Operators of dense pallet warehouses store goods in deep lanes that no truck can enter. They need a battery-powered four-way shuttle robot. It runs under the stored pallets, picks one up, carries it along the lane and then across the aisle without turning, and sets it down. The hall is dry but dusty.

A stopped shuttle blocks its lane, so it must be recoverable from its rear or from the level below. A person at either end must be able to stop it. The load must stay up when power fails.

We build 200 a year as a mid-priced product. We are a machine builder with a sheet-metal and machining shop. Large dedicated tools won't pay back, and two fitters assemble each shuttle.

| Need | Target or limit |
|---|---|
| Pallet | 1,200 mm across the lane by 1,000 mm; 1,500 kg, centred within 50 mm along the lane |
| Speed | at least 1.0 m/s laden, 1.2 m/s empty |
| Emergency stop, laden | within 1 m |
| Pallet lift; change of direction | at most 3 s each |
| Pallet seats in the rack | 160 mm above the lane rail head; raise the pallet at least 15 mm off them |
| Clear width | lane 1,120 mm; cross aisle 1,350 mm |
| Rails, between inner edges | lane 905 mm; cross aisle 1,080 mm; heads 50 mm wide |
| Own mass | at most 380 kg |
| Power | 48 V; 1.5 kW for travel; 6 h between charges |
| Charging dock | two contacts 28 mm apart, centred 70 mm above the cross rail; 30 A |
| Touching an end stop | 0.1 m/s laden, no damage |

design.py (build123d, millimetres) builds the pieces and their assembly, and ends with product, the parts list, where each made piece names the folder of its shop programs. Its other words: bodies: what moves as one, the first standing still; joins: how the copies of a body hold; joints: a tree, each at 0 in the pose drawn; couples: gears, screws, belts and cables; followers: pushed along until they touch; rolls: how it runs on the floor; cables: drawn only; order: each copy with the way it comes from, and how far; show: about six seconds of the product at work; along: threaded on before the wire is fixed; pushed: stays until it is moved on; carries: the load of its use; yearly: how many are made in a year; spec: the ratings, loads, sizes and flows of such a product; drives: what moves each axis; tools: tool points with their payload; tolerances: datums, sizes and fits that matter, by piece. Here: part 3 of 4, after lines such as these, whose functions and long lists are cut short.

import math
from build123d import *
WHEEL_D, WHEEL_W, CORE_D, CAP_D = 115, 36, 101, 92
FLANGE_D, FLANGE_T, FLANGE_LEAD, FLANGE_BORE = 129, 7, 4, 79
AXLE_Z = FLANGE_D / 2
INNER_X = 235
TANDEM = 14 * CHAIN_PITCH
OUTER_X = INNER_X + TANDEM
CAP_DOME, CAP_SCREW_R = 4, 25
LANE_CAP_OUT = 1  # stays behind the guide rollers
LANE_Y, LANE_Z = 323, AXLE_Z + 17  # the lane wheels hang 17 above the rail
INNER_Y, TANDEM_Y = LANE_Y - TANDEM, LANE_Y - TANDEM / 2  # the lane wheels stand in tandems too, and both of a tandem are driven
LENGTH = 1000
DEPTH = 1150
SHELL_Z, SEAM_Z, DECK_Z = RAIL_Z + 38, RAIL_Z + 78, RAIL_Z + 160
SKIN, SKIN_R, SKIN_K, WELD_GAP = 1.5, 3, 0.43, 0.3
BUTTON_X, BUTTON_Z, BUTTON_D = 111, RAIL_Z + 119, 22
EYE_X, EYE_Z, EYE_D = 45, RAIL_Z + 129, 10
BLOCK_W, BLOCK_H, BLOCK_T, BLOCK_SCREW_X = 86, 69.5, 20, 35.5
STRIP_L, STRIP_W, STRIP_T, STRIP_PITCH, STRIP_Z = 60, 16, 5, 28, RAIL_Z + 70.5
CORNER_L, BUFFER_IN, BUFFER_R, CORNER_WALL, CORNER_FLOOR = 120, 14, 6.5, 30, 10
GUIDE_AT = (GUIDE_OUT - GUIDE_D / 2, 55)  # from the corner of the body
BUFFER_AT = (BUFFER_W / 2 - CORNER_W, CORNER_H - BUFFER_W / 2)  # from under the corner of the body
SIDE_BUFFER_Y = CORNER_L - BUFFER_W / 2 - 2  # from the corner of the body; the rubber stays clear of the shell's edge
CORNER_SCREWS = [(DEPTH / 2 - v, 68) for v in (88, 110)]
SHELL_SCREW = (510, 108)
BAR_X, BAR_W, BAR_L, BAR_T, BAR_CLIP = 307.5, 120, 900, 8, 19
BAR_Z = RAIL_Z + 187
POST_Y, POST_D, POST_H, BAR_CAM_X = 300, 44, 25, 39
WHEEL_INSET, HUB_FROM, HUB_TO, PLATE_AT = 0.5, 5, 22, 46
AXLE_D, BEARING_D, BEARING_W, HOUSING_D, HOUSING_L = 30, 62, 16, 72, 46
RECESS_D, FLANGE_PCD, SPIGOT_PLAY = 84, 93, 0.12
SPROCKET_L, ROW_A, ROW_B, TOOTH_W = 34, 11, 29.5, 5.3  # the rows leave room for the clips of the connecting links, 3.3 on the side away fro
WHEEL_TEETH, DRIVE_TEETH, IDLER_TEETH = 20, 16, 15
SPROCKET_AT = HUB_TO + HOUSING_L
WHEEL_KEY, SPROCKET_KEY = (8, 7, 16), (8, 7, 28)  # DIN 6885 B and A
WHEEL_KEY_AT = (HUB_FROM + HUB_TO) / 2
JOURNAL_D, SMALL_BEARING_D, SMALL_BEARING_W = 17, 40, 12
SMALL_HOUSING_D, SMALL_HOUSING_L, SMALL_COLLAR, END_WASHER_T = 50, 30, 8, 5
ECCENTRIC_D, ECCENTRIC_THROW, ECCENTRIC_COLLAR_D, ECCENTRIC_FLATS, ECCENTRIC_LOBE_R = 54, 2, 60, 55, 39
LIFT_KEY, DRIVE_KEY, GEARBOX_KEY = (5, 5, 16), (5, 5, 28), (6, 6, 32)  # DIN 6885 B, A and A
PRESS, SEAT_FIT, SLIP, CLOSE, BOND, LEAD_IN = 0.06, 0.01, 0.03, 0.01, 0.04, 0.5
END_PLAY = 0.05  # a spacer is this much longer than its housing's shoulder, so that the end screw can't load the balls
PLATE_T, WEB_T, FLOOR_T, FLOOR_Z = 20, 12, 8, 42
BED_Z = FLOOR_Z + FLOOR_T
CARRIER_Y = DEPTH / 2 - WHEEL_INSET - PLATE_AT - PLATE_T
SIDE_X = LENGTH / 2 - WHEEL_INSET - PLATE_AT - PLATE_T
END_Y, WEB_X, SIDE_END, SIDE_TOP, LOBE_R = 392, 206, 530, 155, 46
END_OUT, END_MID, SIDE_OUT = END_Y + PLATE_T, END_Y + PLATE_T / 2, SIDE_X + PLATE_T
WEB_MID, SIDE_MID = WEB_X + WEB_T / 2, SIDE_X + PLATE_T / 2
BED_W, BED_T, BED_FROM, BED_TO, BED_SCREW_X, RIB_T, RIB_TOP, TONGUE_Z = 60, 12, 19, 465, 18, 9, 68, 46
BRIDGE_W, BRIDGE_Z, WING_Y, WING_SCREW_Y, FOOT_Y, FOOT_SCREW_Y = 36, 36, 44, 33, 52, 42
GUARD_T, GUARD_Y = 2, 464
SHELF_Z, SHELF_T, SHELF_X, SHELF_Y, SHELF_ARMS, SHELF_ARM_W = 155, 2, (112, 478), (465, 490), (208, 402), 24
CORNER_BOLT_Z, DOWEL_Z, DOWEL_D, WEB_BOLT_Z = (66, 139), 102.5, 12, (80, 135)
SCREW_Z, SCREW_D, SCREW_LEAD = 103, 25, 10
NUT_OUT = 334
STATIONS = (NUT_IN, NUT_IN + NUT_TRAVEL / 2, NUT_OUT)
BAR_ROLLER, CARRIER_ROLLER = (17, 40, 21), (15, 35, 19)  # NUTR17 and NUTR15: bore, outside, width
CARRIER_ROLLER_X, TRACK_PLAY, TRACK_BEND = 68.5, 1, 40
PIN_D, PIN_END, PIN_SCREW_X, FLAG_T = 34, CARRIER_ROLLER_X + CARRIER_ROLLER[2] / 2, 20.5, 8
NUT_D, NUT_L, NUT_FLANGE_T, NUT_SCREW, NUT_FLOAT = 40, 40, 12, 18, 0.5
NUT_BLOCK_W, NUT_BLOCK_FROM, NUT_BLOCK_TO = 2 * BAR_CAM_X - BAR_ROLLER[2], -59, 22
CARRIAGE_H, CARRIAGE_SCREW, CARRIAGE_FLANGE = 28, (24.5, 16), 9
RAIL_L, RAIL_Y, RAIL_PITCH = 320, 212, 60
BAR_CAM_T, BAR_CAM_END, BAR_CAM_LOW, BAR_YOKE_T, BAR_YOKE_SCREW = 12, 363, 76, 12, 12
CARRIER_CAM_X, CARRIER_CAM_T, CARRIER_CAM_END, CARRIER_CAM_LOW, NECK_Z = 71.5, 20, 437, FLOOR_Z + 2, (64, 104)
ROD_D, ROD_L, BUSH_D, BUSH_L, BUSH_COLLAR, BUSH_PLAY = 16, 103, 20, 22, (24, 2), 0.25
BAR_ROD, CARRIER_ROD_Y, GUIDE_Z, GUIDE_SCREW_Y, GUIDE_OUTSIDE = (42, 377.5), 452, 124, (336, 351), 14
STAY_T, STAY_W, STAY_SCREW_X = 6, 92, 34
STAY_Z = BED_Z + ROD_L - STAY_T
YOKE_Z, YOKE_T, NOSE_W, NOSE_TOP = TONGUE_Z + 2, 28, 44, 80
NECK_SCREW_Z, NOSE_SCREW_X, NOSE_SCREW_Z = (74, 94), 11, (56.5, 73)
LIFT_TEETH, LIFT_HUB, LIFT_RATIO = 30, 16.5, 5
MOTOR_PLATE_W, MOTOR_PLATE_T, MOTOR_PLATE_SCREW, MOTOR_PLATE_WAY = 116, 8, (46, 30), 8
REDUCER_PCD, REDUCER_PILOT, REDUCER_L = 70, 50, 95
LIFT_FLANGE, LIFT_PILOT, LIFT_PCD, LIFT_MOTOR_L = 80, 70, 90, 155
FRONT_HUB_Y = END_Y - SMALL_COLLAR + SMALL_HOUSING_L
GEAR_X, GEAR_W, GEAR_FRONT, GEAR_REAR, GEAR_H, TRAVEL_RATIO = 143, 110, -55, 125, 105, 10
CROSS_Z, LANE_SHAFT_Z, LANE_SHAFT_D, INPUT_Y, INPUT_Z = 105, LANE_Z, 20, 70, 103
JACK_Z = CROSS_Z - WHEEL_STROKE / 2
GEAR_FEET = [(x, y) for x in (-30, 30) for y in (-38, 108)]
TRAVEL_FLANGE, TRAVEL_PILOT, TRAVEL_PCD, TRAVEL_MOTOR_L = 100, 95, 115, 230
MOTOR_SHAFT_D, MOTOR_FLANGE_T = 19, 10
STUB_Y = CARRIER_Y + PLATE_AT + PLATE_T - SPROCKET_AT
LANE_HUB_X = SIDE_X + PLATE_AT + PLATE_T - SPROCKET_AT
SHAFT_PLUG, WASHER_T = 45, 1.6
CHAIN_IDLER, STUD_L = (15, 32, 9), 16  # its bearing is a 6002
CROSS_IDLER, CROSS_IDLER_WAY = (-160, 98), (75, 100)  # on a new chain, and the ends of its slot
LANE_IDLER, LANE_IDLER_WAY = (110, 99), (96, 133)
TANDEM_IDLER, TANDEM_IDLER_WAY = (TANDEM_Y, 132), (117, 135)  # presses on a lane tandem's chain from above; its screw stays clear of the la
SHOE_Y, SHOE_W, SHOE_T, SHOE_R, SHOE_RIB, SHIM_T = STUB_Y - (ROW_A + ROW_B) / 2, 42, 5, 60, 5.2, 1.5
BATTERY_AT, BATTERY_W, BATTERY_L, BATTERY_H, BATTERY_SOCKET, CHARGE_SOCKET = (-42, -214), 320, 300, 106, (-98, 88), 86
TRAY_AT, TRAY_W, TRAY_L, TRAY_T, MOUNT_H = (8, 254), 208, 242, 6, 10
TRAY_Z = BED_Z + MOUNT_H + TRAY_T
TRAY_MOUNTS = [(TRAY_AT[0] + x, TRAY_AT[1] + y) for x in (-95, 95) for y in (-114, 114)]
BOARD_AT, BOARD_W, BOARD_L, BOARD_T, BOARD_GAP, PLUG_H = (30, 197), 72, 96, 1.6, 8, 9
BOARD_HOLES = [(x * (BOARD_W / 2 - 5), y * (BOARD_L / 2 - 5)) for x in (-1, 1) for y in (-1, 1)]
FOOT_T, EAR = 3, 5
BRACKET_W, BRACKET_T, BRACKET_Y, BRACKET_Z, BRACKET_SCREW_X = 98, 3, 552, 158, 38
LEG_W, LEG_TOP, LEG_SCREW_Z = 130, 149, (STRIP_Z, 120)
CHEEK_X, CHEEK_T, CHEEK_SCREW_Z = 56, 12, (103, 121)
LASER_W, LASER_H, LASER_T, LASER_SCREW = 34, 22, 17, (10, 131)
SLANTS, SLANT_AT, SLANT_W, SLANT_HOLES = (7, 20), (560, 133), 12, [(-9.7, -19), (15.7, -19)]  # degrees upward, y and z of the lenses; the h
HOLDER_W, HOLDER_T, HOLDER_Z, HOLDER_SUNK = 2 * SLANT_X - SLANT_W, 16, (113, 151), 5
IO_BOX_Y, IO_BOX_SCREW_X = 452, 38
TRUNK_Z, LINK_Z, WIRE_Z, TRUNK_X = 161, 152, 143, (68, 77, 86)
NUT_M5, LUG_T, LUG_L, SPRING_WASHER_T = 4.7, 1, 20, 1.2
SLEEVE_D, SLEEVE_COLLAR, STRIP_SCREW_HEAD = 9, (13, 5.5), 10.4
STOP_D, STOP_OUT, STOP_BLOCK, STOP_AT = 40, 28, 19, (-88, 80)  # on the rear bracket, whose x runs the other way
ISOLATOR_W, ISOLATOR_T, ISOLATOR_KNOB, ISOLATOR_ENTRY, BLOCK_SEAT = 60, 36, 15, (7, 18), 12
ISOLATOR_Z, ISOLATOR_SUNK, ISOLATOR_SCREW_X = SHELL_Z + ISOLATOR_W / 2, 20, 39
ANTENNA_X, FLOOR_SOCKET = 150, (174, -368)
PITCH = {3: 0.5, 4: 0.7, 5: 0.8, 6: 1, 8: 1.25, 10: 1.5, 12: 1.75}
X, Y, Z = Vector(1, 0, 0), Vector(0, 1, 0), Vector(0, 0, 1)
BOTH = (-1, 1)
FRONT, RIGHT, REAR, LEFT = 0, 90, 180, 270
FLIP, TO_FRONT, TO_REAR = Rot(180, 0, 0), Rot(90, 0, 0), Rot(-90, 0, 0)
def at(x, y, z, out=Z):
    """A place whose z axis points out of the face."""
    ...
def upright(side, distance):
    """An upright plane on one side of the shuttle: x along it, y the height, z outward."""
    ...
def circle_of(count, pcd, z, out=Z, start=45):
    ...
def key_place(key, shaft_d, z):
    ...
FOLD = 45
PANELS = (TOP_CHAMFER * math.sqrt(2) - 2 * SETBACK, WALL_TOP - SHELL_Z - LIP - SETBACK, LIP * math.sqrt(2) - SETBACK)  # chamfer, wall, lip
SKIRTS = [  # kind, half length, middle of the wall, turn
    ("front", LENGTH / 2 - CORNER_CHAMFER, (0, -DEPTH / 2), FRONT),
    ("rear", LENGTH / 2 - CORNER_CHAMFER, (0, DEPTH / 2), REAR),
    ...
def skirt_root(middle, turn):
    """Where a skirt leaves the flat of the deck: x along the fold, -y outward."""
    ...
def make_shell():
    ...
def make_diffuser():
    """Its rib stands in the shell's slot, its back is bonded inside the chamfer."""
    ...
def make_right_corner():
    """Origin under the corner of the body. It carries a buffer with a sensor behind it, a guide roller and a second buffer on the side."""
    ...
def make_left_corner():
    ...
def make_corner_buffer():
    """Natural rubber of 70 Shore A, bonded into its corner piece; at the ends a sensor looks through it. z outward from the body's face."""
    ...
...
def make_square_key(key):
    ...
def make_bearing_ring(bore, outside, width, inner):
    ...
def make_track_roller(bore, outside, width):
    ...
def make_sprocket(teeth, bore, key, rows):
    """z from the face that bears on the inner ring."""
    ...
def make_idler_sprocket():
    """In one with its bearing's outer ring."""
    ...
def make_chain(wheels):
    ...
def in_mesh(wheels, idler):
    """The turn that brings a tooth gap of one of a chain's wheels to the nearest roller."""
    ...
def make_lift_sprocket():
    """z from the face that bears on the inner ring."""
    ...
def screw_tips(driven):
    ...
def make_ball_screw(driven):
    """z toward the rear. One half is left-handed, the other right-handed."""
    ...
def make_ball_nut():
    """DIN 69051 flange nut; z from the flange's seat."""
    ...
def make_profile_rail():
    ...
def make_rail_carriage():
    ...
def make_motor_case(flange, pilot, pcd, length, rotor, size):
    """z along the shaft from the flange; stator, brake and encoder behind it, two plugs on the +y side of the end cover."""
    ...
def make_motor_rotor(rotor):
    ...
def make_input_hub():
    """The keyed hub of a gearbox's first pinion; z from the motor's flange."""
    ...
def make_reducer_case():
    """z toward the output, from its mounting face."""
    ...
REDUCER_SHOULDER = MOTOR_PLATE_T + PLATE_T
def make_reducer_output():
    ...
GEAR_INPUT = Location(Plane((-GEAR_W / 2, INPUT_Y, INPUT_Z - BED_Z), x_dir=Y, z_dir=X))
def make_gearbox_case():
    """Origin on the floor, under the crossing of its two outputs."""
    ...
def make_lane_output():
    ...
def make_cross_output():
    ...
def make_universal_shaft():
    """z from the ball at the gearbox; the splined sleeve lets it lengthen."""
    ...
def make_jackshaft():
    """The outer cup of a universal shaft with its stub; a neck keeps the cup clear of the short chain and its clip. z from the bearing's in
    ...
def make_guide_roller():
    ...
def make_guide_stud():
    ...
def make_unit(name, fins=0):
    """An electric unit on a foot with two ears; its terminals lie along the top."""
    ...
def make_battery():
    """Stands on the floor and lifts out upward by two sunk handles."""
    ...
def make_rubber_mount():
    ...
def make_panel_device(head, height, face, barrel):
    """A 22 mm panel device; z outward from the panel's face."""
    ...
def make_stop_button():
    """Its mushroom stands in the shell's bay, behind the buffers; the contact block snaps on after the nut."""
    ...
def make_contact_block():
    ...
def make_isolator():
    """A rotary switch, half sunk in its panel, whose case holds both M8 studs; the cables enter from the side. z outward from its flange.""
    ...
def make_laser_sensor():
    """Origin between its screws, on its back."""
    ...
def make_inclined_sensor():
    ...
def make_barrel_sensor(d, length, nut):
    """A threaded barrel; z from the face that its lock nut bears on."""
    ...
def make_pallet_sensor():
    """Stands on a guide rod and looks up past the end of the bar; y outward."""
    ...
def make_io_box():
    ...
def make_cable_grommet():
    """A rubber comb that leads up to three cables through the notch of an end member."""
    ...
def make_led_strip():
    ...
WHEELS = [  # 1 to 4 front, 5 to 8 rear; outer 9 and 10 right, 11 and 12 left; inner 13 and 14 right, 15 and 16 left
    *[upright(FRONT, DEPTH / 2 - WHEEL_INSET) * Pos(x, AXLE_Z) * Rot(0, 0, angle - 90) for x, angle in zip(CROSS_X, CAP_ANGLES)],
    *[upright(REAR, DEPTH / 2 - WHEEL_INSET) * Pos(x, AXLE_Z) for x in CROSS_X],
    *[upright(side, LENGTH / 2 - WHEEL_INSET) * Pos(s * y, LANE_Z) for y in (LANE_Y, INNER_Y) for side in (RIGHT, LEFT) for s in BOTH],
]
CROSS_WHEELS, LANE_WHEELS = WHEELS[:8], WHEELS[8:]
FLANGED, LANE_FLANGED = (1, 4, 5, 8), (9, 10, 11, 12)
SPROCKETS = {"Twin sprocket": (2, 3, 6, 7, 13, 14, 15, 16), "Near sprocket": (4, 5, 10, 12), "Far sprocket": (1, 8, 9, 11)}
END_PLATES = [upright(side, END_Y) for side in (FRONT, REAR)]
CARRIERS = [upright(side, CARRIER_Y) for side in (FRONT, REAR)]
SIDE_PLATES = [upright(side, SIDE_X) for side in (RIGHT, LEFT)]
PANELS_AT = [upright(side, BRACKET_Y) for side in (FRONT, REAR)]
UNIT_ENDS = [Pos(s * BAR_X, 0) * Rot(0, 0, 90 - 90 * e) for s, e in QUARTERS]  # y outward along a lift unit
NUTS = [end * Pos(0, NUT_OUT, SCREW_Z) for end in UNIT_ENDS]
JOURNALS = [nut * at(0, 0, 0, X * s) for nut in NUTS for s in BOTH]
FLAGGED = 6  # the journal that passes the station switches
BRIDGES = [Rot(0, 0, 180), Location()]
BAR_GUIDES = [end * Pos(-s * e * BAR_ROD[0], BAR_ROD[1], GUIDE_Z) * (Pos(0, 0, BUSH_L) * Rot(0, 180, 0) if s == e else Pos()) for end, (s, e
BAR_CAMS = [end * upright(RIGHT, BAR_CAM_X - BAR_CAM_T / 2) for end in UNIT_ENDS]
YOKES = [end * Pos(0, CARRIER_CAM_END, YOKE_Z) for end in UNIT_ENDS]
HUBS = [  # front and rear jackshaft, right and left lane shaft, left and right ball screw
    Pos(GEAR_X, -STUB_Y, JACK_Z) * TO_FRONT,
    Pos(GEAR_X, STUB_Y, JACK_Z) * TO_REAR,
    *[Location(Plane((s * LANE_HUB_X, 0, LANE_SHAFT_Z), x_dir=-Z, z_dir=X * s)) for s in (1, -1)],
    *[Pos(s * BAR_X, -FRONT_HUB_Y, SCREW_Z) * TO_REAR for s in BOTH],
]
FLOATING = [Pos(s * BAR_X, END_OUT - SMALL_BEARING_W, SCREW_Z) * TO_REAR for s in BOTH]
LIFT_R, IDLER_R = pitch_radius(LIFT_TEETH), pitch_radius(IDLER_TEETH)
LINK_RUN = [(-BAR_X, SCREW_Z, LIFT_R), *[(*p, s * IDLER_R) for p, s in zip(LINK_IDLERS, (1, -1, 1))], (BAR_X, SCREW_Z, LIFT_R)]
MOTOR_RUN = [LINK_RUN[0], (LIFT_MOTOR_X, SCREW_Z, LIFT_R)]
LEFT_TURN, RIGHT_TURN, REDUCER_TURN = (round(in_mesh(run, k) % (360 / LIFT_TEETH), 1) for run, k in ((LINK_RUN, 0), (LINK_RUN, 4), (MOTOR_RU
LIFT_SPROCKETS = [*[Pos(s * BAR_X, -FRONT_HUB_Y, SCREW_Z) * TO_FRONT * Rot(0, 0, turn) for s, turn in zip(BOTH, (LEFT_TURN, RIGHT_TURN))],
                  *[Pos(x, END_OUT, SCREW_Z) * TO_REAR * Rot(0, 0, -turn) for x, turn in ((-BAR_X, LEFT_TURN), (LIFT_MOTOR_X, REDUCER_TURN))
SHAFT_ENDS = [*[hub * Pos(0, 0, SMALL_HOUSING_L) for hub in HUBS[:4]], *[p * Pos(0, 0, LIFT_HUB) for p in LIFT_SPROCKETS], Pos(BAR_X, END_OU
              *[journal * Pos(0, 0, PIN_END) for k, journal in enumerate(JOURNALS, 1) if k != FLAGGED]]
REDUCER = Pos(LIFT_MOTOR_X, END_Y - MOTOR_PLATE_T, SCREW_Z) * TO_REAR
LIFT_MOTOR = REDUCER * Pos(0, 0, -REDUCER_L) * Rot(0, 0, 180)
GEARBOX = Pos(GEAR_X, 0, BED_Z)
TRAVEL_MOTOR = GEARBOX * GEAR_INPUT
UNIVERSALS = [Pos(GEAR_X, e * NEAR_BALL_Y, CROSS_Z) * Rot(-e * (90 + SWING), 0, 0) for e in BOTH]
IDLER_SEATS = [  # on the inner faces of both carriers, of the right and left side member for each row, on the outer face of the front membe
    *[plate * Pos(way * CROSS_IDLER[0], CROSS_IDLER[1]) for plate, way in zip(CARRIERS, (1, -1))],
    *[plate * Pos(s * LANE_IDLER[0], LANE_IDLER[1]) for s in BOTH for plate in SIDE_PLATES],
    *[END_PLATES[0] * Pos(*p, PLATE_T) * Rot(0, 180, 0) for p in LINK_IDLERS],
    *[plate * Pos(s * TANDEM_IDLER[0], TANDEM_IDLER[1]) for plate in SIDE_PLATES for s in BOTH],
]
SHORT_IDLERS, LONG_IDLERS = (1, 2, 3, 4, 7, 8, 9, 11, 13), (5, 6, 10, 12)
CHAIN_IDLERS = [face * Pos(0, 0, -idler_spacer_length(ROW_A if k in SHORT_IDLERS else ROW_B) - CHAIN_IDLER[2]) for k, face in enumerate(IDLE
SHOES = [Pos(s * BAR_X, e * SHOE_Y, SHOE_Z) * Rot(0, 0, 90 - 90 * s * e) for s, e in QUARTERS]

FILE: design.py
GUARDS = [Pos(0, 0, FLOOR_Z - GUARD_T) * Rot(0, 0, 90 - 90 * e) * (Pos() if s == e else Pos(0, 0, GUARD_T) * Rot(0, 180, 0)) for s, e in QUARTERS]
SHELVES = [Pos(0, 0, SHELF_Z) * Rot(0, 0, 90 - 90 * e) * (Pos() if s == e else Pos(0, 0, SHELF_T) * Rot(0, 180, 0)) for s, e in QUARTERS]
CORNERS = [(Rot(0, 0, side) * Pos(hand * LENGTH / 2, -DEPTH / 2, SHELL_Z), hand) for hand in (1, -1) for side in (FRONT, REAR)]
GUIDES = [corner * Pos(hand * GUIDE_AT[0], GUIDE_AT[1], CORNER_FLOOR + 0.5) for corner, hand in CORNERS]
SHELL = Pos(0, 0, DECK_Z - SKIN)
LIGHTS = [SHELL * skirt_root(*skirt[2:]) * Pos(0, 0, -SKIN_R) * Rot(FOLD, 0, 0) * Pos(0, -PANELS[0] / 2, SKIN_R) for skirt in SKIRTS[:4]]
BUTTONS = [upright(FRONT, DEPTH / 2) * Pos(s * BUTTON_X, BUTTON_Z) for s in BOTH]
ANTENNA, RESCUE = (upright(REAR, DEPTH / 2) * Pos(x, BUTTON_Z) for x in (-ANTENNA_X, BUTTON_X))
FLOOR_RESCUE = at(*FLOOR_SOCKET, FLOOR_Z, -Z)  # reached from the level below, whichever end faces the aisle
BLOCK, ISOLATOR, STOP = PANELS_AT[0] * Pos(0, STRIP_Z), PANELS_AT[1] * Pos(0, ISOLATOR_Z), PANELS_AT[1] * Pos(*STOP_AT)
PANEL_SCREWS = [place * Pos(s * x, 0) for place, x in ((BLOCK, BLOCK_SCREW_X), (ISOLATOR, ISOLATOR_SCREW_X)) for s in BOTH]
CHEEKS = [Location(Plane((s * CHEEK_X - e * CHEEK_T / 2, 0, 0), x_dir=Y * e, z_dir=X * e)) for e in BOTH for s in BOTH]
SLANTED = [(panel * slant_place(s), s) for panel in PANELS_AT for s in BOTH]
BUFFERS = [corner * Pos(hand * BUFFER_AT[0], 0, BUFFER_AT[1]) * TO_FRONT for corner, hand in CORNERS]
SIDE_BUFFERS = [corner * Pos(0, SIDE_BUFFER_Y, BUFFER_AT[1]) * Rot(0, 0, 90 * hand) * TO_FRONT for corner, hand in CORNERS]
CONTACTS = [BLOCK * Pos(0, s * STRIP_PITCH / 2) for s in BOTH]
TERMINALS = [contact * FLIP * Pos(0, 0, SLEEVE_COLLAR[1]) for contact in CONTACTS]
BATTERY = Pos(*BATTERY_AT, BED_Z)
BOARD = Pos(*BOARD_AT, TRAY_Z + BOARD_GAP)


def cross_chain(e, row, x=0):
    return Pos(x, e * (STUB_Y - row)) * TO_FRONT


if __name__ == "__main__":
    cap = {size: make_cap_screw(*size) for size in ((3, 6), (3, 20), (4, 10), (4, 25), (4, 30), (5, 20), (6, 12), (6, 20), (6, 30), (8, 20), (8, 25), (8, 30), (8, 35), (8, 55), (10, 25), (10, 35))}
    flush = {size: make_flush_screw(*size) for size in ((3, 10), (3, 12), (4, 10), (4, 16), (5, 16), (6, 16), (6, 20), (8, 20), (8, 30), (8, 45))}
    button = {size: make_button_screw(*size) for size in ((5, 8), (6, 20), (6, 25), (8, 20))}

    copies = lambda piece, places: [place * piece for place in places]
    on = lambda places, *local: [place * spot for place in places for spot in local]
    under = lambda points, z=FLOOR_Z: [at(*p, z, -Z) for p in points]
    pick = lambda places, numbers: [places[k - 1] for k in numbers]
    wheels = lambda numbers: pick(WHEELS, numbers)
    large, small = ([make_bearing_ring(*size, inner) for inner in (True, False)] for size in ((AXLE_D, BEARING_D, BEARING_W), (JOURNAL_D, SMALL_BEARING_D, SMALL_BEARING_W)))
    wheel_bearings = on(WHEELS, Pos(0, 0, -SPROCKET_AT), Pos(0, 0, -HUB_TO - BEARING_W))
    hub_bearings = on(HUBS, Pos(), Pos(0, 0, SMALL_HOUSING_L - SMALL_BEARING_W))
    wheel_r, drive_r = pitch_radius(WHEEL_TEETH), pitch_radius(DRIVE_TEETH)
    jack = (GEAR_X, JACK_Z, drive_r)
    long_run, lane_run = [jack, (*CROSS_IDLER, -IDLER_R), (-INNER_X, AXLE_Z, wheel_r)], [(0, LANE_SHAFT_Z, drive_r), (INNER_Y, LANE_Z, wheel_r), (*LANE_IDLER, IDLER_R)]
    tandem_run = [(LANE_Y, LANE_Z, wheel_r), (*TANDEM_IDLER, -IDLER_R), (INNER_Y, LANE_Z, wheel_r)]
    meshes = [in_mesh(long_run, 1)] * 2 + [in_mesh(lane_run, 2)] * 4 + [in_mesh(LINK_RUN, k) for k in (1, 2, 3)] + [in_mesh(tandem_run, 1)] * 4
    idler_turns = [180 - turn if mirrored else turn for turn, mirrored in zip(meshes, (0, 1, 1, 1, 0, 0, 1, 1, 1, 1, 0, 1, 0))]
    lift_rotor, travel_rotor = (44, 60), (56, 90)
    diffuser, panel_nut, nut = make_diffuser(), make_nut(BUTTON_D, 25, 4), make_nut(5, 8, NUT_M5)
    push_button, photocell = make_panel_device(25, 2.5, 15, 24), make_barrel_sensor(8, (-16, 10), 12)
    plate_screws = on([REDUCER], *[at(s * MOTOR_PLATE_SCREW[0], e * MOTOR_PLATE_SCREW[1], 0, -Z) for s, e in QUARTERS])
    flag, bed_under = JOURNALS[FLAGGED - 1] * Pos(0, 0, PIN_END), BED_Z - BED_T
    assembly = Compound(children=[
        Pos(0, 0, FLOOR_Z) * make_floor_plate(),  # Floor plate-1
        END_PLATES[0] * make_front_member(),  # Front member-1
        END_PLATES[1] * make_rear_member(),  # Rear member-1
        *copies(make_side_member(), SIDE_PLATES),  # Side member
        *copies(make_web(), [upright(side, WEB_X) for side in (RIGHT, LEFT)]),  # Web
        *copies(flush[8, 20], under(FLOOR_FEET)),  # Floor screw
        *copies(cap[8, 35], on(END_PLATES, *[Pos(s * WEB_MID, z, PLATE_T) for s in BOTH for z in WEB_BOLT_Z])),  # Web screw
        *copies(cap[10, 25], on(SIDE_PLATES, *[Pos(s * END_MID, z, PLATE_T - 11) for s in BOTH for z in CORNER_BOLT_Z])),  # Frame screw
        *copies(make_dowel(), on(SIDE_PLATES, *[Pos(s * END_MID, DOWEL_Z, -15) for s in BOTH])),  # Frame dowel
        *copies(make_bridge(), BRIDGES),  # Bridge
        *copies(flush[8, 30], on(BRIDGES, *under(BRIDGE_FEET, BRIDGE_Z))),  # Bridge screw
        *copies(make_rail_bed(), UNIT_ENDS),  # Rail bed
        *copies(flush[8, 30], on(UNIT_ENDS, *under([(s * BED_SCREW_X, WING_SCREW_Y) for s in BOTH], bed_under))),  # Wing screw
        *copies(flush[8, 30], on(UNIT_ENDS, *under([(s * BED_SCREW_X, END_MID) for s in BOTH], bed_under))),  # Bed screw
        *copies(make_guide_rod(), [*[Pos(*p, BED_Z) for p in BAR_RODS], *[Pos(*p, TONGUE_Z) for p in CARRIER_RODS]]),  # Guide rod
        *copies(flush[8, 20], under(BAR_RODS)),  # Rod screw
        *copies(button[8, 20], under(CARRIER_RODS, bed_under)),  # Carrier rod screw
        *copies(make_rod_stay(), on(UNIT_ENDS, Pos(0, 0, STAY_Z))),  # Rod stay
        *copies(flush[6, 16], on(UNIT_ENDS, *[Pos(s * STAY_SCREW_X, END_MID, STAY_Z + STAY_T) for s in BOTH])),  # Stay screw

        *copies(make_wheel_housing(), on(WHEELS, Pos(0, 0, -SPROCKET_AT))),  # Wheel housing
        *copies(large[0], wheel_bearings),  # Wheel bearing inner ring
        *copies(large[1], wheel_bearings),  # Wheel bearing outer ring
        *copies(make_wheel_spacer(), on(WHEELS, Pos(0, 0, BEARING_W - SPROCKET_AT))),  # Wheel spacer
        *copies(make_axle(), WHEELS),  # Axle
        *copies(make_key(SPROCKET_KEY), on(WHEELS, key_place(SPROCKET_KEY, AXLE_D, -SPROCKET_AT - SPROCKET_L / 2))),  # Sprocket key
        *copies(make_sprocket(WHEEL_TEETH, AXLE_D, SPROCKET_KEY, (ROW_A, ROW_B)), on(wheels(SPROCKETS["Twin sprocket"]), Pos(0, 0, -SPROCKET_AT))),  # Twin sprocket
        *copies(make_sprocket(WHEEL_TEETH, AXLE_D, SPROCKET_KEY, (ROW_A,)), on(wheels(SPROCKETS["Near sprocket"]), Pos(0, 0, -SPROCKET_AT))),  # Near sprocket
        *copies(make_sprocket(WHEEL_TEETH, AXLE_D, SPROCKET_KEY, (ROW_B,)), on(wheels(SPROCKETS["Far sprocket"]), Pos(0, 0, -SPROCKET_AT))),  # Far sprocket
        *copies(make_square_key(WHEEL_KEY), on(WHEELS, key_place(WHEEL_KEY, AXLE_D, -WHEEL_KEY_AT))),  # Wheel key
        *copies(make_wheel_core(), WHEELS),  # Wheel core
        *copies(make_tyre(), WHEELS),  # Tyre
        *copies(make_wheel_flange(), on(wheels(FLANGED), Pos(0, 0, -WHEEL_W))),  # Wheel flange
        *copies(make_lane_flange(), on(wheels(LANE_FLANGED), Pos(0, 0, -WHEEL_W))),  # Lane flange
        *copies(flush[4, 16], on(wheels(FLANGED + LANE_FLANGED), *circle_of(4, FLANGE_PCD, -WHEEL_W - FLANGE_T, -Z))),  # Flange screw
        *copies(make_wheel_washer(), on(WHEELS, Pos(0, 0, -HUB_FROM))),  # Wheel washer
        *copies(flush[8, 20], on(WHEELS, Pos(0, 0, 6 - HUB_FROM))),  # Axle screw
        *copies(make_wheel_cap(), CROSS_WHEELS),  # Wheel cap
        *copies(flush[3, 12], on(CROSS_WHEELS, *circle_of(2, 2 * CAP_SCREW_R, CAP_DOME, start=90))),  # Cap screw
        *copies(make_lane_cap(), on(LANE_WHEELS, Pos(0, 0, -3))),  # Lane cap
        *copies(flush[3, 10], on(LANE_WHEELS, *circle_of(2, 2 * CAP_SCREW_R, LANE_CAP_OUT, start=90))),  # Lane cap screw

        CARRIERS[0] * make_front_carrier(),  # Front carrier-1
        CARRIERS[1] * make_rear_carrier(),  # Rear carrier-1
        *copies(make_carrier_cam_plate(), on(UNIT_ENDS, upright(RIGHT, CARRIER_CAM_X - CARRIER_CAM_T / 2))),  # Carrier cam plate
        *copies(make_carrier_yoke(), YOKES),  # Carrier yoke
        *copies(cap[10, 35], on(YOKES, *[at(s * CARRIER_CAM_X, YOKE_T - 11, z - YOKE_Z, Y) for s in BOTH for z in NECK_SCREW_Z])),  # Yoke screw
        *copies(cap[8, 25], on(CARRIERS, *[Pos(s * BAR_X + e * NOSE_SCREW_X, z, PLATE_T - 9) for s, e in QUARTERS for z in NOSE_SCREW_Z])),  # Carrier screw
        *copies(make_guide_bush(), under(BAR_RODS, GUIDE_Z) + under(CARRIER_RODS, YOKE_Z + BUSH_COLLAR[1])),  # Guide bush

        *copies(make_lifting_bar(), [Pos(s * BAR_X, 0, BAR_Z) for s in BOTH]),  # Lifting bar
        *copies(make_bar_cam_plate(), BAR_CAMS),  # Bar cam plate
        *copies(make_bar_post(), on(UNIT_ENDS, Pos(0, POST_Y, BAR_Z - POST_H))),  # Bar post
        *copies(make_bar_yoke(), on(UNIT_ENDS, Pos(0, POST_Y, BAR_Z - POST_H - BAR_YOKE_T))),  # Bar yoke
        *copies(make_bar_guide(), BAR_GUIDES),  # Bar guide
        *copies(flush[8, 20], on(UNIT_ENDS, *[Pos(s * BAR_CAM_X, POST_Y, BAR_Z + BAR_T) for s in BOTH])),  # Bar screw
        *copies(flush[8, 45], on(UNIT_ENDS, Pos(0, POST_Y, BAR_Z + BAR_T))),  # Post screw
        *copies(flush[6, 20], on(BAR_CAMS, *[Pos(s * POST_Y + e * BAR_YOKE_SCREW, BAR_Z - POST_H - BAR_YOKE_T / 2, BAR_CAM_T) for s, e in QUARTERS])),  # Bar yoke screw
        *copies(button[6, 20], on(BAR_GUIDES, *[at(GUIDE_OUTSIDE, y - BAR_ROD[1], BUSH_L / 2, X) for y in GUIDE_SCREW_Y])),  # Bar guide screw

        Pos(-BAR_X, 0, SCREW_Z) * TO_REAR * Rot(0, 0, -LEFT_TURN) * make_ball_screw(True),  # Left ball screw-1
        Pos(BAR_X, 0, SCREW_Z) * TO_REAR * Rot(0, 0, -RIGHT_TURN) * make_ball_screw(False),  # Right ball screw-1
        *copies(make_ball_nut(), on(NUTS, Pos(0, NUT_BLOCK_FROM) * TO_REAR)),  # Ball nut
        *copies(make_nut_block(), NUTS),  # Nut block
        *copies(make_shoulder_screw(), on(NUTS, *[at(s * NUT_SCREW, NUT_BLOCK_FROM, e * NUT_SCREW, -Y) for s, e in QUARTERS])),  # Nut screw
        *copies(make_profile_rail(), on(UNIT_ENDS, Pos(0, RAIL_Y, BED_Z))),  # Profile rail
        *copies(make_rail_carriage(), on(UNIT_ENDS, Pos(0, NUT_OUT, BED_Z))),  # Rail carriage
        *copies(flush[5, 16], on(UNIT_ENDS, *[at(s * CARRIAGE_SCREW[0], NUT_OUT + e * CARRIAGE_SCREW[1], BED_Z + CARRIAGE_H - CARRIAGE_FLANGE, -Z) for s, e in QUARTERS])),  # Carriage screw
        *copies(flush[6, 20], on(UNIT_ENDS, *under([(0, RAIL_Y + y) for y in RAIL_HOLES], bed_under))),  # Rail screw
        *copies(make_roller_pin(), on(NUTS, Location(Plane((0, 0, 0), x_dir=Z, z_dir=X)))),  # Roller pin
        *copies(cap[6, 20], on(NUTS, Pos(PIN_SCREW_X, 0, SCREW_Z - BED_Z - CARRIAGE_H))),  # Pin screw
        *copies(make_track_roller(*BAR_ROLLER), on(JOURNALS, Pos(0, 0, BAR_CAM_X))),  # Bar roller
        *copies(make_roller_spacer(), on(JOURNALS, Pos(0, 0, BAR_CAM_X + BAR_ROLLER[2] / 2))),  # Roller spacer
        *copies(make_track_roller(*CARRIER_ROLLER), on(JOURNALS, Pos(0, 0, CARRIER_ROLLER_X))),  # Carrier roller
        flag * make_station_flag(),  # Station flag-1
        flag * Pos(0, 0, FLAG_T) * flush[6, 20],  # Flag screw-1

        *copies(make_eccentric_housing(), on(HUBS[:2], Pos(-ECCENTRIC_THROW, 0))),  # Eccentric housing
        *copies(make_set_screw(6, 12), [Pos(GEAR_X - ECCENTRIC_THROW, e * (CARRIER_Y + PLATE_T / 2), JACK_Z + (ECCENTRIC_D - SLIP) / 2 + 12) for e in BOTH]),  # Eccentric screw
        *copies(make_shaft_housing(), HUBS[2:]),  # Shaft housing
        *copies(make_shaft_spacer(), on(HUBS, Pos(0, 0, SMALL_BEARING_W))),  # Shaft spacer
        *copies(small[0], hub_bearings[:8] + FLOATING),  # Shaft bearing inner ring
        *copies(small[1], hub_bearings[:8] + FLOATING),  # Shaft bearing outer ring
        *copies(small[0], hub_bearings[8:]),  # Thrust bearing inner ring
        *copies(small[1], hub_bearings[8:]),  # Thrust bearing outer ring
        *copies(make_shaft_washer(), SHAFT_ENDS),  # Shaft washer
        *copies(flush[6, 16], on(SHAFT_ENDS, Pos(0, 0, END_WASHER_T))),  # Shaft screw
        *copies(make_lift_sprocket(), LIFT_SPROCKETS),  # Lift sprocket
        *copies(make_square_key(LIFT_KEY), on(LIFT_SPROCKETS, key_place(LIFT_KEY, JOURNAL_D, LIFT_KEY[2] / 2))),  # Lift key
        Pos(0, -FRONT_HUB_Y - ROW_A) * TO_FRONT * make_chain(LINK_RUN),  # Link chain-1
        Pos(0, END_OUT + ROW_A) * TO_FRONT * make_chain(MOTOR_RUN),  # Motor chain-1
        REDUCER * make_motor_plate(),  # Motor plate-1
        REDUCER * make_reducer_case(),  # Reducer case-1
        REDUCER * Rot(0, 0, -REDUCER_TURN) * make_reducer_output(),  # Reducer output-1
        LIFT_MOTOR * make_input_hub(),  # Reducer input-1
        LIFT_MOTOR * make_motor_case(LIFT_FLANGE, LIFT_PILOT, LIFT_PCD, LIFT_MOTOR_L, lift_rotor, 6),  # Lift motor stator-1
        LIFT_MOTOR * make_motor_rotor(lift_rotor),  # Lift motor rotor-1
        *copies(cap[6, 20], on([LIFT_MOTOR], *circle_of(4, LIFT_PCD, -MOTOR_FLANGE_T, -Z))),  # Lift motor screw
        *copies(flush[6, 16], on([REDUCER], *circle_of(4, REDUCER_PCD, MOTOR_PLATE_T))),  # Reducer screw
        *copies(make_plain_washer(6), plate_screws),  # Motor plate washer
        *copies(cap[6, 20], on(plate_screws, Pos(0, 0, WASHER_T))),  # Motor plate screw

        GEARBOX * make_gearbox_case(),  # Gearbox case-1
        *copies(button[8, 20], under(GEARBOX_FEET)),  # Gearbox screw
        TRAVEL_MOTOR * make_input_hub(),  # Gearbox input-1
        Pos(GEAR_X, 0, CROSS_Z) * TO_REAR * make_cross_output(),  # Cross output-1
        Location(Plane((GEAR_X, 0, LANE_SHAFT_Z), x_dir=-Z, z_dir=X)) * make_lane_output(),  # Lane output-1
        *copies(make_universal_shaft(), UNIVERSALS),  # Universal shaft
        *copies(make_jackshaft(), HUBS[:2]),  # Jackshaft
        TRAVEL_MOTOR * make_motor_case(TRAVEL_FLANGE, TRAVEL_PILOT, TRAVEL_PCD, TRAVEL_MOTOR_L, travel_rotor, 8),  # Travel motor stator-1
        TRAVEL_MOTOR * make_motor_rotor(travel_rotor),  # Travel motor rotor-1
        *copies(cap[8, 20], on([TRAVEL_MOTOR], *circle_of(4, TRAVEL_PCD, -MOTOR_FLANGE_T, -Z))),  # Travel motor screw
        HUBS[2] * Pos(0, 0, -SPROCKET_L) * make_short_lane_shaft(),  # Short lane shaft-1
        HUBS[3] * Pos(0, 0, -SPROCKET_L) * make_long_lane_shaft(),  # Long lane shaft-1
        *copies(make_key(GEARBOX_KEY), [hub * key_place(GEARBOX_KEY, LANE_SHAFT_D, SHAFT_PLUG / 2 - SPROCKET_L - lane_shaft_length(s)) for hub, s in zip(HUBS[2:], (1, -1))]),  # Gearbox key
        *copies(make_key(DRIVE_KEY), on(HUBS[:4], key_place(DRIVE_KEY, JOURNAL_D, -SPROCKET_L / 2))),  # Drive key
        *copies(make_sprocket(DRIVE_TEETH, JOURNAL_D, DRIVE_KEY, (ROW_A, ROW_B)), HUBS[:4]),  # Drive sprocket
        *copies(make_chain(long_run), [cross_chain(e, ROW_A) for e in BOTH]),  # Long chain
        *copies(make_chain([jack, (INNER_X, AXLE_Z, wheel_r)]), [cross_chain(e, ROW_B) for e in BOTH]),  # Short chain
        *copies(make_chain([(0, AXLE_Z, wheel_r), (TANDEM, AXLE_Z, wheel_r)]), [cross_chain(e, row, x) for e in BOTH for row, x in ((ROW_B, -OUTER_X), (ROW_A, INNER_X))]),  # Tandem chain
        *copies(make_chain(lane_run), [upright(side, LANE_HUB_X - row) * Rot(0, turn, 0) for side in (RIGHT, LEFT) for row, turn in ((ROW_A, 180), (ROW_B, 0))]),  # Lane chain
        *copies(make_chain(tandem_run), [upright(side, LANE_HUB_X - row) * Rot(0, turn, 0) for side in (RIGHT, LEFT) for row, turn in ((ROW_B, 180), (ROW_A, 0))]),  # Lane tandem chain
        *copies(make_idler_stud(), CHAIN_IDLERS),  # Idler stud
        *copies(make_bearing_ring(*CHAIN_IDLER, True), CHAIN_IDLERS),  # Idler bearing inner ring
        *copies(make_idler_sprocket(), [idler * Rot(0, 0, turn) for idler, turn in zip(CHAIN_IDLERS, idler_turns)]),  # Idler sprocket
        *copies(make_short_idler_spacer(), on(pick(CHAIN_IDLERS, SHORT_IDLERS), Pos(0, 0, CHAIN_IDLER[2]))),  # Short idler spacer
        *copies(make_long_idler_spacer(), on(pick(CHAIN_IDLERS, LONG_IDLERS), Pos(0, 0, CHAIN_IDLER[2]))),  # Long idler spacer
        *copies(make_plain_washer(8), on(IDLER_SEATS, Pos(0, 0, PLATE_T))),  # Stud washer
        *copies(cap[8, 35], on(pick(IDLER_SEATS, SHORT_IDLERS), Pos(0, 0, PLATE_T + WASHER_T))),  # Short stud screw
        *copies(cap[8, 55], on(pick(IDLER_SEATS, LONG_IDLERS), Pos(0, 0, PLATE_T + WASHER_T))),  # Long stud screw
        *copies(make_chain_shoe(), SHOES),  # Chain shoe
        *copies(make_shoe_sleeve(), SHOES),  # Shoe sleeve
        *copies(make_shoe_shim(), on(SHOES, Pos(0, 0, -SHIM_T))),  # Shoe shim
        *copies(button[6, 25], on(SHOES, Pos(0, 0, SHOE_T))),  # Shoe screw
        *copies(make_belly_guard(), GUARDS),  # Belly guard
        *copies(make_chain_guard(), GUARDS),  # Chain guard
        *copies(button[5, 8], under(BELLY_FEET + CHAIN_GUARD_FEET, FLOOR_Z - GUARD_T)),  # Guard screw
        *copies(make_cable_shelf(), SHELVES),  # Cable shelf
        *copies(button[5, 8], [Pos(s * x, e * END_MID, SHELF_Z + SHELF_T) for s, e in QUARTERS for x in SHELF_ARMS]),  # Shelf screw

        SHELL * make_shell(),  # Shell-1
        *copies(diffuser, LIGHTS[:2]),  # End light diffuser
        *copies(diffuser, LIGHTS[2:]),  # Side light diffuser
        *copies(make_led_strip(), on(LIGHTS, Pos(0, 0, -2.5))),  # LED strip
        BUTTONS[0] * push_button,  # Push button-1
        BUTTONS[1] * push_button,  # Front stop button-1
        STOP * make_stop_button(),  # Emergency stop button-1
        STOP * make_contact_block(),  # Stop contact block-1
        *copies(make_panel_device(28, 6, 16, 30), [RESCUE, FLOOR_RESCUE]),  # Rescue socket
        ANTENNA * make_panel_device(28, 9, 16, 24),  # Antenna-1
        *copies(panel_nut, [*on([*BUTTONS, RESCUE, ANTENNA], Pos(0, 0, -SKIN - 4)), STOP * Pos(0, 0, -BRACKET_T - 4), FLOOR_RESCUE * Pos(0, 0, -FLOOR_T - 4)]),  # Panel nut
        *copies(make_standoff(5, 8, LENGTH / 2 - SKIN - SIDE_OUT, 8), on(SIDE_PLATES, *[Pos(s * SHELL_SCREW[0], SHELL_SCREW[1], PLATE_T) for s in BOTH])),  # Shell stand-off
        *copies(make_low_screw(), on(SIDE_PLATES, *[Pos(s * SHELL_SCREW[0], SHELL_SCREW[1], LENGTH / 2 - SIDE_X) for s in BOTH])),  # Shell screw
        *copies(make_right_corner(), [corner for corner, hand in CORNERS[:2]]),  # Right corner piece
        *copies(make_left_corner(), [corner for corner, hand in CORNERS[2:]]),  # Left corner piece
        *copies(cap[8, 30], on(SIDE_PLATES, *[at(s * y, z, 0, -Z) for s in BOTH for y, z in CORNER_SCREWS])),  # Corner screw
        *copies(make_guide_stud(), GUIDES),  # Guide roller stud
        *copies(make_guide_roller(), GUIDES),  # Guide roller
        *copies(photocell, on(BUFFERS, Pos(0, 0, -BUFFER_IN))),  # Corner sensor
        *copies(make_corner_buffer(), BUFFERS + SIDE_BUFFERS),  # Corner buffer

        *copies(make_bracket_cheek(), CHEEKS),  # Bracket cheek
        *copies(cap[6, 30], on(CHEEKS, *[at(END_Y, z, CHEEK_T / 2, -X) for z in CHEEK_SCREW_Z])),  # Cheek screw
        Pos(0, -BRACKET_Y, BRACKET_Z) * make_front_bracket(),  # Front bracket-1
        Pos(0, BRACKET_Y, BRACKET_Z) * Rot(0, 0, REAR) * make_rear_bracket(),  # Rear bracket-1
        *copies(cap[6, 12], [Pos(s * BRACKET_SCREW_X, e * END_MID, BRACKET_Z) for e in BOTH for s in BOTH]),  # Bracket screw

        *copies(cap[6, 12], on(PANELS_AT, *[Pos(s * CHEEK_X, z) for s in BOTH for z in LEG_SCREW_Z])),  # Leg screw
        *copies(make_cable_grommet(), [Pos(s * TRUNK_X[1], e * END_MID, BRACKET_Z - BRACKET_T) for s, e in ((1, -1), (-1, 1), (1, 1))]),  # Cable grommet
        BLOCK * make_charging_block(),  # Charging block-1
        ISOLATOR * make_isolator(),  # Isolator-1
        *copies(cap[5, 20], on(PANEL_SCREWS, Pos(0, 0, BLOCK_SEAT))),  # Block screw
        *copies(nut, on(PANEL_SCREWS, Pos(0, 0, -BRACKET_T) * FLIP)),  # Block nut
        *copies(make_charging_strip(), on(CONTACTS, Pos(0, 0, BLOCK_T + 2 - STRIP_T))),  # Charging strip
        *copies(make_cross_screw(5, 35, STRIP_SCREW_HEAD), on(CONTACTS, Pos(0, 0, BLOCK_T + 2))),  # Strip screw
        *copies(make_contact_sleeve(), CONTACTS),  # Contact sleeve
        *copies(make_cable_lug(), TERMINALS),  # Cable lug
        *copies(make_spring_washer(), on(TERMINALS, Pos(0, 0, LUG_T))),  # Terminal washer
        *copies(nut, on(TERMINALS, Pos(0, 0, LUG_T + SPRING_WASHER_T))),  # Terminal nut
        *copies(make_laser_sensor(), on(PANELS_AT, Pos(0, LASER_SCREW[1])) + on(SIDE_PLATES, Pos(0, LASER_SCREW[1], PLATE_T))),  # Laser sensor
        *copies(cap[4, 25], on(PANELS_AT, *[at(s * LASER_SCREW[0], LASER_SCREW[1], HOLDER_SUNK - HOLDER_T - BRACKET_T, -Z) for s in BOTH])),  # End laser screw
        *copies(cap[4, 30], on(SIDE_PLATES, *[at(s * LASER_SCREW[0], LASER_SCREW[1], 0, -Z) for s in BOTH])),  # Side laser screw
        *copies(make_sensor_holder(), PANELS_AT),  # Sensor holder
        *copies(make_inclined_sensor(), [place for place, s in SLANTED]),  # Inclined sensor
        *copies(cap[3, 20], [place * at(s * SLANT_W / 2, *hole, X * s) for place, s in SLANTED for hole in SLANT_HOLES]),  # Inclined sensor screw
        *copies(photocell, on(PANELS_AT, *[Pos(s * EYE_X, EYE_Z) for s in BOTH])),  # Photocell
        *copies(make_barrel_sensor(12, (-WEB_T - 2, 22), 17), [at(WEB_X, -y, SCREW_Z, -X) for y in STATIONS]),  # Station switch
        *copies(make_pallet_sensor(), on(UNIT_ENDS, Pos(0, CARRIER_ROD_Y, TONGUE_Z + ROD_L))),  # Pallet sensor
        *copies(flush[4, 10], [Pos(*p, TONGUE_Z + ROD_L + FOOT_T) for p in CARRIER_RODS]),  # Pallet sensor screw
        *copies(make_io_box(), [Pos(0, e * IO_BOX_Y, BRACKET_Z - BRACKET_T) for e in BOTH]),  # Sensor box
        *copies(cap[4, 10], [Pos(s * IO_BOX_SCREW_X, e * IO_BOX_Y, BRACKET_Z) for e in BOTH for s in BOTH]),  # Sensor box screw

        BATTERY * make_battery(),  # Battery-1
        *copies(cap[6, 12], [Pos(*p, BED_Z + 4) for p in BATTERY_FEET]),  # Battery screw
        *copies(make_rubber_mount(), [Pos(*p, BED_Z) for p in TRAY_MOUNTS]),  # Rubber mount
        Pos(*TRAY_AT, BED_Z + MOUNT_H) * make_electrics_tray(),  # Electrics tray-1
        *copies(cap[4, 10], [Pos(*p, TRAY_Z) for p in TRAY_MOUNTS]),  # Tray screw
        unit_place("Travel servo drive") * make_unit("Travel servo drive", 6),  # Travel servo drive-1
        unit_place("Lift servo drive") * make_unit("Lift servo drive", 6),  # Lift servo drive-1
        unit_place("Main contactor") * make_unit("Main contactor"),  # Main contactor-1
        unit_place("Charge relay") * make_unit("Charge relay"),  # Charge relay-1
        unit_place("Controller") * make_unit("Controller"),  # Controller-1
        unit_place("Converter") * make_unit("Converter", 5),  # Converter-1
        unit_place("Safety relay") * make_unit("Safety relay"),  # Safety relay-1
        unit_place("Fuse holder") * make_unit("Fuse holder"),  # Fuse holder-1
        unit_place("Rescue relay") * make_unit("Rescue relay"),  # Rescue relay-1
        unit_place("Code reader") * make_unit("Code reader"),  # Code reader-1
        unit_place("Radio module") * make_unit("Radio module"),  # Radio module-1
        unit_place("Remote receiver") * make_unit("Remote receiver"),  # Remote receiver-1
        *copies(cap[4, 10], [Pos(*p, level + FOOT_T) for level in (TRAY_Z, BED_Z) for p in unit_feet(level)]),  # Unit screw
        *copies(make_standoff(3, 5.5, BOARD_GAP, 6), on([BOARD], *[Pos(*p, -BOARD_GAP) for p in BOARD_HOLES])),  # Board stand-off
        BOARD * make_interface_board(),  # Interface board-1
        *copies(cap[3, 6], on([BOARD], *[Pos(*p, BOARD_T) for p in BOARD_HOLES])),  # Board screw
    ])


# ---------------------------------------------------------------- Product


def named(name, *numbers):
    return [f"{name}-{k}" for k in numbers]


def span(name, first, last):
    return named(name, *range(first, last + 1))


def shares(name, count, *numbers):
    """The copies that belong to the given units, count to a unit."""
    return [f"{name}-{count * (k - 1) + i + 1}" for k in numbers for i in range(count)]


def ones(*names):
    return [f"{name}-1" for name in names]


def point(place):
    return [round(v, 3) for v in place.position]


def way(place, axis=Z):
    return [round(v, 6) for v in (place * Pos(axis)).position - place.position]


def made(name, material, finish, folder=None):
    return {name: {"folder": folder or name.lower().replace(" ", "_"), "material": material, "finish": finish}}


def bought(what, finish="steel", grams=None, threads=(), material="steel"):
    return {"bought": what, "finish": finish, "material": material, **({"grams": grams} if grams else {}), **({"threads": list(threads)} if threads else {})}


def threads(places, d, depth, male=False, pitch=None):
    return [{"male": male, "d": d, "pitch": pitch or PITCH[d], "from": point(p), "to": point(p * Pos(0, 0, -depth))} for p in places]


def device(what, grams, finish="dark grey plastic", threads=()):
    return bought(what, finish, grams, threads, "plastic")


def hinge(name, on, place, axis, **more):
    return {"name": name, "type": "hinge", "on": on, "moves": name, "at": point(place), "axis": list(axis), **more}


def slide(name, moves, place, axis, reach, **more):
    return {"name": name, "type": "slide", "on": "frame", "moves": moves, "at": point(place), "axis": list(axis), "range": reach, **more}


def geared(follows, drive, ratio, *between):
    return {"follows": follows, "drive": drive, "ratio": ratio, "between": list(between), "unit": True}


def belted(follows, drive, ratio, belt, *between):
    return {"follows": follows, "drive": drive, "ratio": ratio, "between": list(between), "belt": belt, **({"crossed": True} if ratio < 0 else {})}


def put(copies, source, travel):
    return {"put": copies if isinstance(copies, list) else [copies], "from": list(source), "travel": travel}


def keyed(copy, place, out=Z):
    """A key comes along its shaft and is pressed into its seat."""
    side, along = Vector(way(place, X)), Vector(way(place, out))
    return {"put": [copy], "path": [list(side * 5), list(along * 60)]}


def group(name, *steps):
    return {"group": name, "steps": list(steps)}


def close_sizes(*features):
    return {"general": "ISO 2768-mK", "features": list(features)}


def seats(bore, width, length, x=0):
    """The close sizes of a bearing housing: two seats, which come out as K7, and the faces of the shoulder between them."""
    return [*[{"at": [x, 0, z], "d": bore - SEAT_FIT, "size": "JS7", "ra": 1.6} for z in (width / 2, length - width / 2)],
            *[{"at": [x + bore / 2 - 1.5, 0, z], "place": 0.02} for z in (width + END_PLAY, length - width)]]


def fit(z, d, size, ra=0.8):
    return {"at": [0, 0, z], "d": d, "size": size, "ra": ra}


TIGHT_SEAT = [0, 0.015]  # under an inner ring that turns; about k6
S355, C45, CRMO, ALUMINIUM = "structural steel S355", "steel C45", "alloy steel 42CrMo4", "aluminium 6061-T6"  # 42CrMo4 is bought quenched and tempered
RED, BLACK, BLACKENED = "#f0120e paint", "black paint", "blackened steel"
GEARBOX_UNIT = "bevel-helical gearbox 10:1, two outputs at right angles, with two telescopic universal shafts"
REDUCER_UNIT = "planetary reducer 5:1, size 80, with pilot 50 and output shaft 17 to order"
SCREW_UNIT = "ball screw 25x10, left-hand and right-hand thread, with two flange nuts in phase"
RAIL_UNIT = "profile rail size 20, 320 long, tapped from below, with flanged carriage"
TRAVEL_UNIT = "servo motor 48 V 1.5 kW 3000 rpm 4.8 N m, with encoder and 24 V spring brake 8 N m, good for stops of 7 kJ"
LIFT_UNIT = "servo motor 48 V 750 W 3000 rpm 2.4 N m, with multi-turn absolute encoder and 24 V spring brake 3.2 N m"
GUIDE_UNIT = "polyurethane guide roller 40x27 on an M8 stud"
CHAIN_IDLER_UNIT = "idler sprocket 06B-1, 15 teeth, with sealed ball bearing 15x32x9"
STOP_UNIT = "two-channel emergency stop button 22 mm, mushroom 40, short body, with contact block"
# Every screw but the two terminal screws goes in with medium thread lock. The yoke screws are of class 12.9.
STANDARD = {
    "ISO10642 M8x20": ("Floor screw", "Rod screw", "Axle screw", "Bar screw"), "ISO10642 M8x30": ("Bridge screw", "Wing screw", "Bed screw"), "ISO10642 M8x45": ("Post screw",),
    "ISO10642 M6x20": ("Bar yoke screw", "Rail screw", "Flag screw"), "ISO10642 M6x16": ("Stay screw", "Shaft screw", "Reducer screw"), "ISO10642 M5x16": ("Carriage screw",),
    "ISO10642 M4x16": ("Flange screw",), "ISO10642 M4x10": ("Pallet sensor screw",), "ISO10642 M3x12": ("Cap screw",), "ISO10642 M3x10": ("Lane cap screw",),
    "ISO4762 M10x35": ("Yoke screw",), "ISO4762 M10x25": ("Frame screw",), "ISO4762 M8x55": ("Long stud screw",), "ISO4762 M8x35": ("Web screw", "Short stud screw"),
    "ISO4762 M8x30": ("Corner screw",), "ISO4762 M8x25": ("Carrier screw",), "ISO4762 M8x20": ("Travel motor screw",), "ISO4762 M6x20": ("Pin screw", "Lift motor screw", "Motor plate screw"),
    "ISO4762 M6x30": ("Cheek screw",), "ISO4762 M6x12": ("Bracket screw", "Leg screw", "Battery screw"), "ISO4762 M5x20": ("Block screw",), "ISO4762 M4x30": ("Side laser screw",),
    "ISO4762 M4x25": ("End laser screw",), "ISO4762 M4x10": ("Sensor box screw", "Tray screw", "Unit screw"), "ISO4762 M3x20": ("Inclined sensor screw",), "ISO4762 M3x6": ("Board screw",),
    "ISO7380 M8x20": ("Gearbox screw", "Carrier rod screw"), "ISO7380 M6x25": ("Shoe screw",), "ISO7380 M6x20": ("Bar guide screw",), "ISO7380 M5x8": ("Guard screw", "Shelf screw"),
    "ISO4032 M5": ("Terminal nut", "Block nut"), "ISO2338 12x30": ("Frame dowel",), "ISO4026 M6x12": ("Eccentric screw",), "ISO7089 M6": ("Motor plate washer",), "ISO7089 M8": ("Stud washer",),
    "BEARING 6203": ("Shaft bearing inner ring", "Shaft bearing outer ring"),
}
SCREW_FINISHES = {"Bar screw": "zinc steel", "Post screw": "zinc steel", "Terminal nut": "brass"}
barrel = lambda d, length, pitch: threads([Pos()], d, length, True, pitch)

PIECES = {
    **made("Shell", "steel DC01", RED), **made("Right corner piece", S355, RED), **made("Left corner piece", S355, RED),
    **made("End light diffuser", "acrylic", "white plastic", "light_diffuser"), **made("Side light diffuser", "acrylic", "#5a6cff plastic", "light_diffuser"),
    **made("Charging block", "acetal (POM)", "black plastic"), **made("Charging strip", "brass C360", "brass"), **made("Contact sleeve", "brass C360", "brass"),
    **made("Front bracket", "steel DC01", BLACK), **made("Rear bracket", "steel DC01", BLACK), **made("Bracket cheek", S355, BLACKENED), **made("Sensor holder", ALUMINIUM, "aluminium"),
    **made("Corner buffer", "rubber NR", "black rubber"),
    **made("Floor plate", S355, BLACK), **made("Front member", S355, BLACK), **made("Rear member", S355, BLACK), **made("Side member", S355, BLACK), **made("Web", S355, BLACK),
    **made("Bridge", S355, BLACKENED), **made("Rail bed", S355, BLACKENED), **made("Rod stay", S355, BLACKENED),
    **made("Motor plate", S355, "zinc steel"), **made("Electrics tray", ALUMINIUM, "aluminium"), **made("Interface board", "FR4", "green plastic"),
    **made("Belly guard", ALUMINIUM, BLACK), **made("Chain guard", ALUMINIUM, BLACK), **made("Cable shelf", "steel DC01", BLACK),
    **made("Wheel core", ALUMINIUM, "aluminium"), **made("Tyre", "TPU", "#2e2d2b plastic"), **made("Wheel cap", ALUMINIUM, "#262628 paint"), **made("Lane cap", ALUMINIUM, "#262628 paint"),
    **made("Wheel flange", C45, BLACKENED), **made("Lane flange", C45, BLACKENED), **made("Axle", CRMO, "steel"),
    **made("Wheel housing", S355, BLACKENED), **made("Wheel spacer", S355, "steel"), **made("Wheel washer", C45, BLACKENED),
    **made("Shaft housing", S355, BLACKENED), **made("Eccentric housing", S355, BLACKENED), **made("Shaft spacer", S355, "steel"), **made("Shaft washer", C45, BLACKENED),
    **made("Long lane shaft", CRMO, "steel"), **made("Short lane shaft", CRMO, "steel"), **made("Chain shoe", "acetal (POM)", "white plastic"), **made("Shoe shim", "steel DC01", "zinc steel"),
    **made("Idler stud", C45, BLACKENED), **made("Short idler spacer", S355, "steel"), **made("Long idler spacer", S355, "steel"),
    **made("Front carrier", S355, BLACKENED), **made("Rear carrier", S355, BLACKENED), **made("Carrier yoke", S355, BLACKENED), **made("Carrier cam plate", CRMO, BLACKENED),
    **made("Lifting bar", CRMO, "#77787a paint"), **made("Bar cam plate", CRMO, BLACKENED), **made("Bar post", C45, BLACKENED), **made("Bar yoke", S355, BLACKENED), **made("Bar guide", S355, BLACKENED),
    **made("Guide rod", "hardened shaft steel", "steel"), **made("Guide bush", "phosphor bronze", "bronze"),
    **made("Nut block", C45, BLACKENED), **made("Roller pin", CRMO, "steel"), **made("Roller spacer", S355, "steel"), **made("Station flag", C45, BLACKENED),
    **{name: {"bought": size, **({"finish": SCREW_FINISHES[name]} if name in SCREW_FINISHES else {})} for size, names in STANDARD.items() for name in names},
    "Wheel bearing inner ring": bought("ball bearing 6206-2RS 30x62x16", grams=65), "Wheel bearing outer ring": bought("ball bearing 6206-2RS 30x62x16", grams=135),
    "Thrust bearing inner ring": bought("angular-contact ball bearing 7203-2RS 17x40x12", grams=20), "Thrust bearing outer ring": bought("angular-contact ball bearing 7203-2RS 17x40x12", grams=45),
    **{name: bought("parallel key DIN 6885 A {}x{}x{}".format(*key)) for name, key in (("Sprocket key", SPROCKET_KEY), ("Drive key", DRIVE_KEY), ("Gearbox key", GEARBOX_KEY))},
    **{name: bought("parallel key DIN 6885 B {}x{}x{}".format(*key)) for name, key in (("Wheel key", WHEEL_KEY), ("Lift key", LIFT_KEY))},
    "Nut screw": bought("shoulder screw ISO 7379 6x12, M5", BLACKENED, threads=barrel(5, 9.5, 0.8)), "Shell screw": bought("ultra-low-head screw M5x10, head 9x1.5", "zinc steel", threads=barrel(5, 10, 0.8)),
    "Strip screw": bought("cross-recessed countersunk screw ISO 7046 M5x35", "brass", threads=threads([Pos(0, 0, -3)], 5, 32, True), material="brass"),
    "Terminal washer": bought("conical spring washer DIN 6796 M5"), "Shoe sleeve": bought("split compression limiter for M6, 9x5", "zinc steel"),
    "Twin sprocket": bought("sprocket for two 06B-1 chains, 20 teeth, bore 30 with keyway"), "Drive sprocket": bought("sprocket for two 06B-1 chains, 16 teeth, bore 17 with keyway"),
    "Near sprocket": bought("sprocket 06B-1, 20 teeth, hub on both sides, bore 30 with keyway"), "Far sprocket": bought("sprocket 06B-1, 20 teeth, hub on one side, bore 30 with keyway"),
    "Idler sprocket": bought(CHAIN_IDLER_UNIT), "Idler bearing inner ring": bought(CHAIN_IDLER_UNIT),
    **{name: bought(f"roller chain ISO 606 06B-1 with straight plates, {links} links", BLACKENED, 4 * links)
       for name, links in (("Long chain", 98), ("Short chain", 38), ("Tandem chain", 48), ("Lane chain", 58), ("Lane tandem chain", 48), ("Link chain", 162), ("Motor chain", 64))},
    "Lift sprocket": bought("sprocket 06B-1, 30 teeth, hub on both sides, bore 17 with keyway", BLACKENED),
    **{name: bought(SCREW_UNIT, threads=threads([at(0, 0, screw_tips(driven)[0], -Z), at(0, 0, screw_tips(driven)[1])], 6, 14)) for name, driven in (("Left ball screw", True), ("Right ball screw", False))},
    "Ball nut": bought(SCREW_UNIT),
    "Profile rail": bought(RAIL_UNIT, threads=threads([at(0, y, 0, -Z) for y in RAIL_HOLES], 6, 10)), "Rail carriage": bought(RAIL_UNIT),
    "Bar roller": bought("yoke track roller NUTR17 17x40x21", grams=150), "Carrier roller": bought("yoke track roller NUTR15 15x35x19", grams=100),
    "Guide roller stud": bought(GUIDE_UNIT, threads=threads([Pos(0, 0, -0.5)], 8, 9, True)), "Guide roller": bought(GUIDE_UNIT, "black plastic", 90, material="TPU"),
    "Lift motor stator": bought(LIFT_UNIT, BLACK, 2800), "Lift motor rotor": bought(LIFT_UNIT, grams=800),
    "Travel motor stator": bought(TRAVEL_UNIT, BLACK, 6500), "Travel motor rotor": bought(TRAVEL_UNIT, grams=1800),
    "Reducer case": bought(REDUCER_UNIT, "#2b4fa3 paint", 1500, threads(circle_of(4, REDUCER_PCD, 0) + circle_of(4, LIFT_PCD, -REDUCER_L, -Z), 6, 12)),
    "Reducer output": bought(REDUCER_UNIT, grams=600, threads=threads([Pos(0, 0, REDUCER_SHOULDER + LIFT_HUB - 0.5)], 6, 14)), "Reducer input": bought(REDUCER_UNIT, grams=150),
    "Gearbox case": bought(GEARBOX_UNIT, "#2b4fa3 paint", 8500, threads([GEAR_INPUT * p for p in circle_of(4, TRAVEL_PCD, 0, -Z)] + [at(*p, 0, -Z) for p in GEAR_FEET], 8, 14)),
    **{name: bought(GEARBOX_UNIT) for name in ("Gearbox input", "Cross output", "Lane output", "Universal shaft")},
    "Jackshaft": bought(GEARBOX_UNIT, threads=threads([Pos(0, 0, SMALL_HOUSING_L - 0.5)], 6, 14)),
    "Shell stand-off": bought("hexagon stand-off M5x45, male and female", "zinc steel", threads=barrel(5, 8, 0.8) + threads([Pos(0, 0, LENGTH / 2 - SKIN - SIDE_OUT)], 5, 10)),
    "Board stand-off": bought("hexagon stand-off M3x8, male and female", "brass", threads=barrel(3, 6, 0.5) + threads([Pos(0, 0, BOARD_GAP)], 3, 6), material="brass"),
    "Rubber mount": bought("rubber-metal mount 15x10, M4 male and female", "black rubber", 6, barrel(4, 6, 0.7) + threads([Pos(0, 0, MOUNT_H)], 4, 7)),
    "Cable grommet": bought("split cable grommet for three cables of 3 to 7 mm", "black rubber", material="rubber"),
    "Cable lug": bought("ring lug M5 for 6 mm2, tinned", "steel", material="copper"),
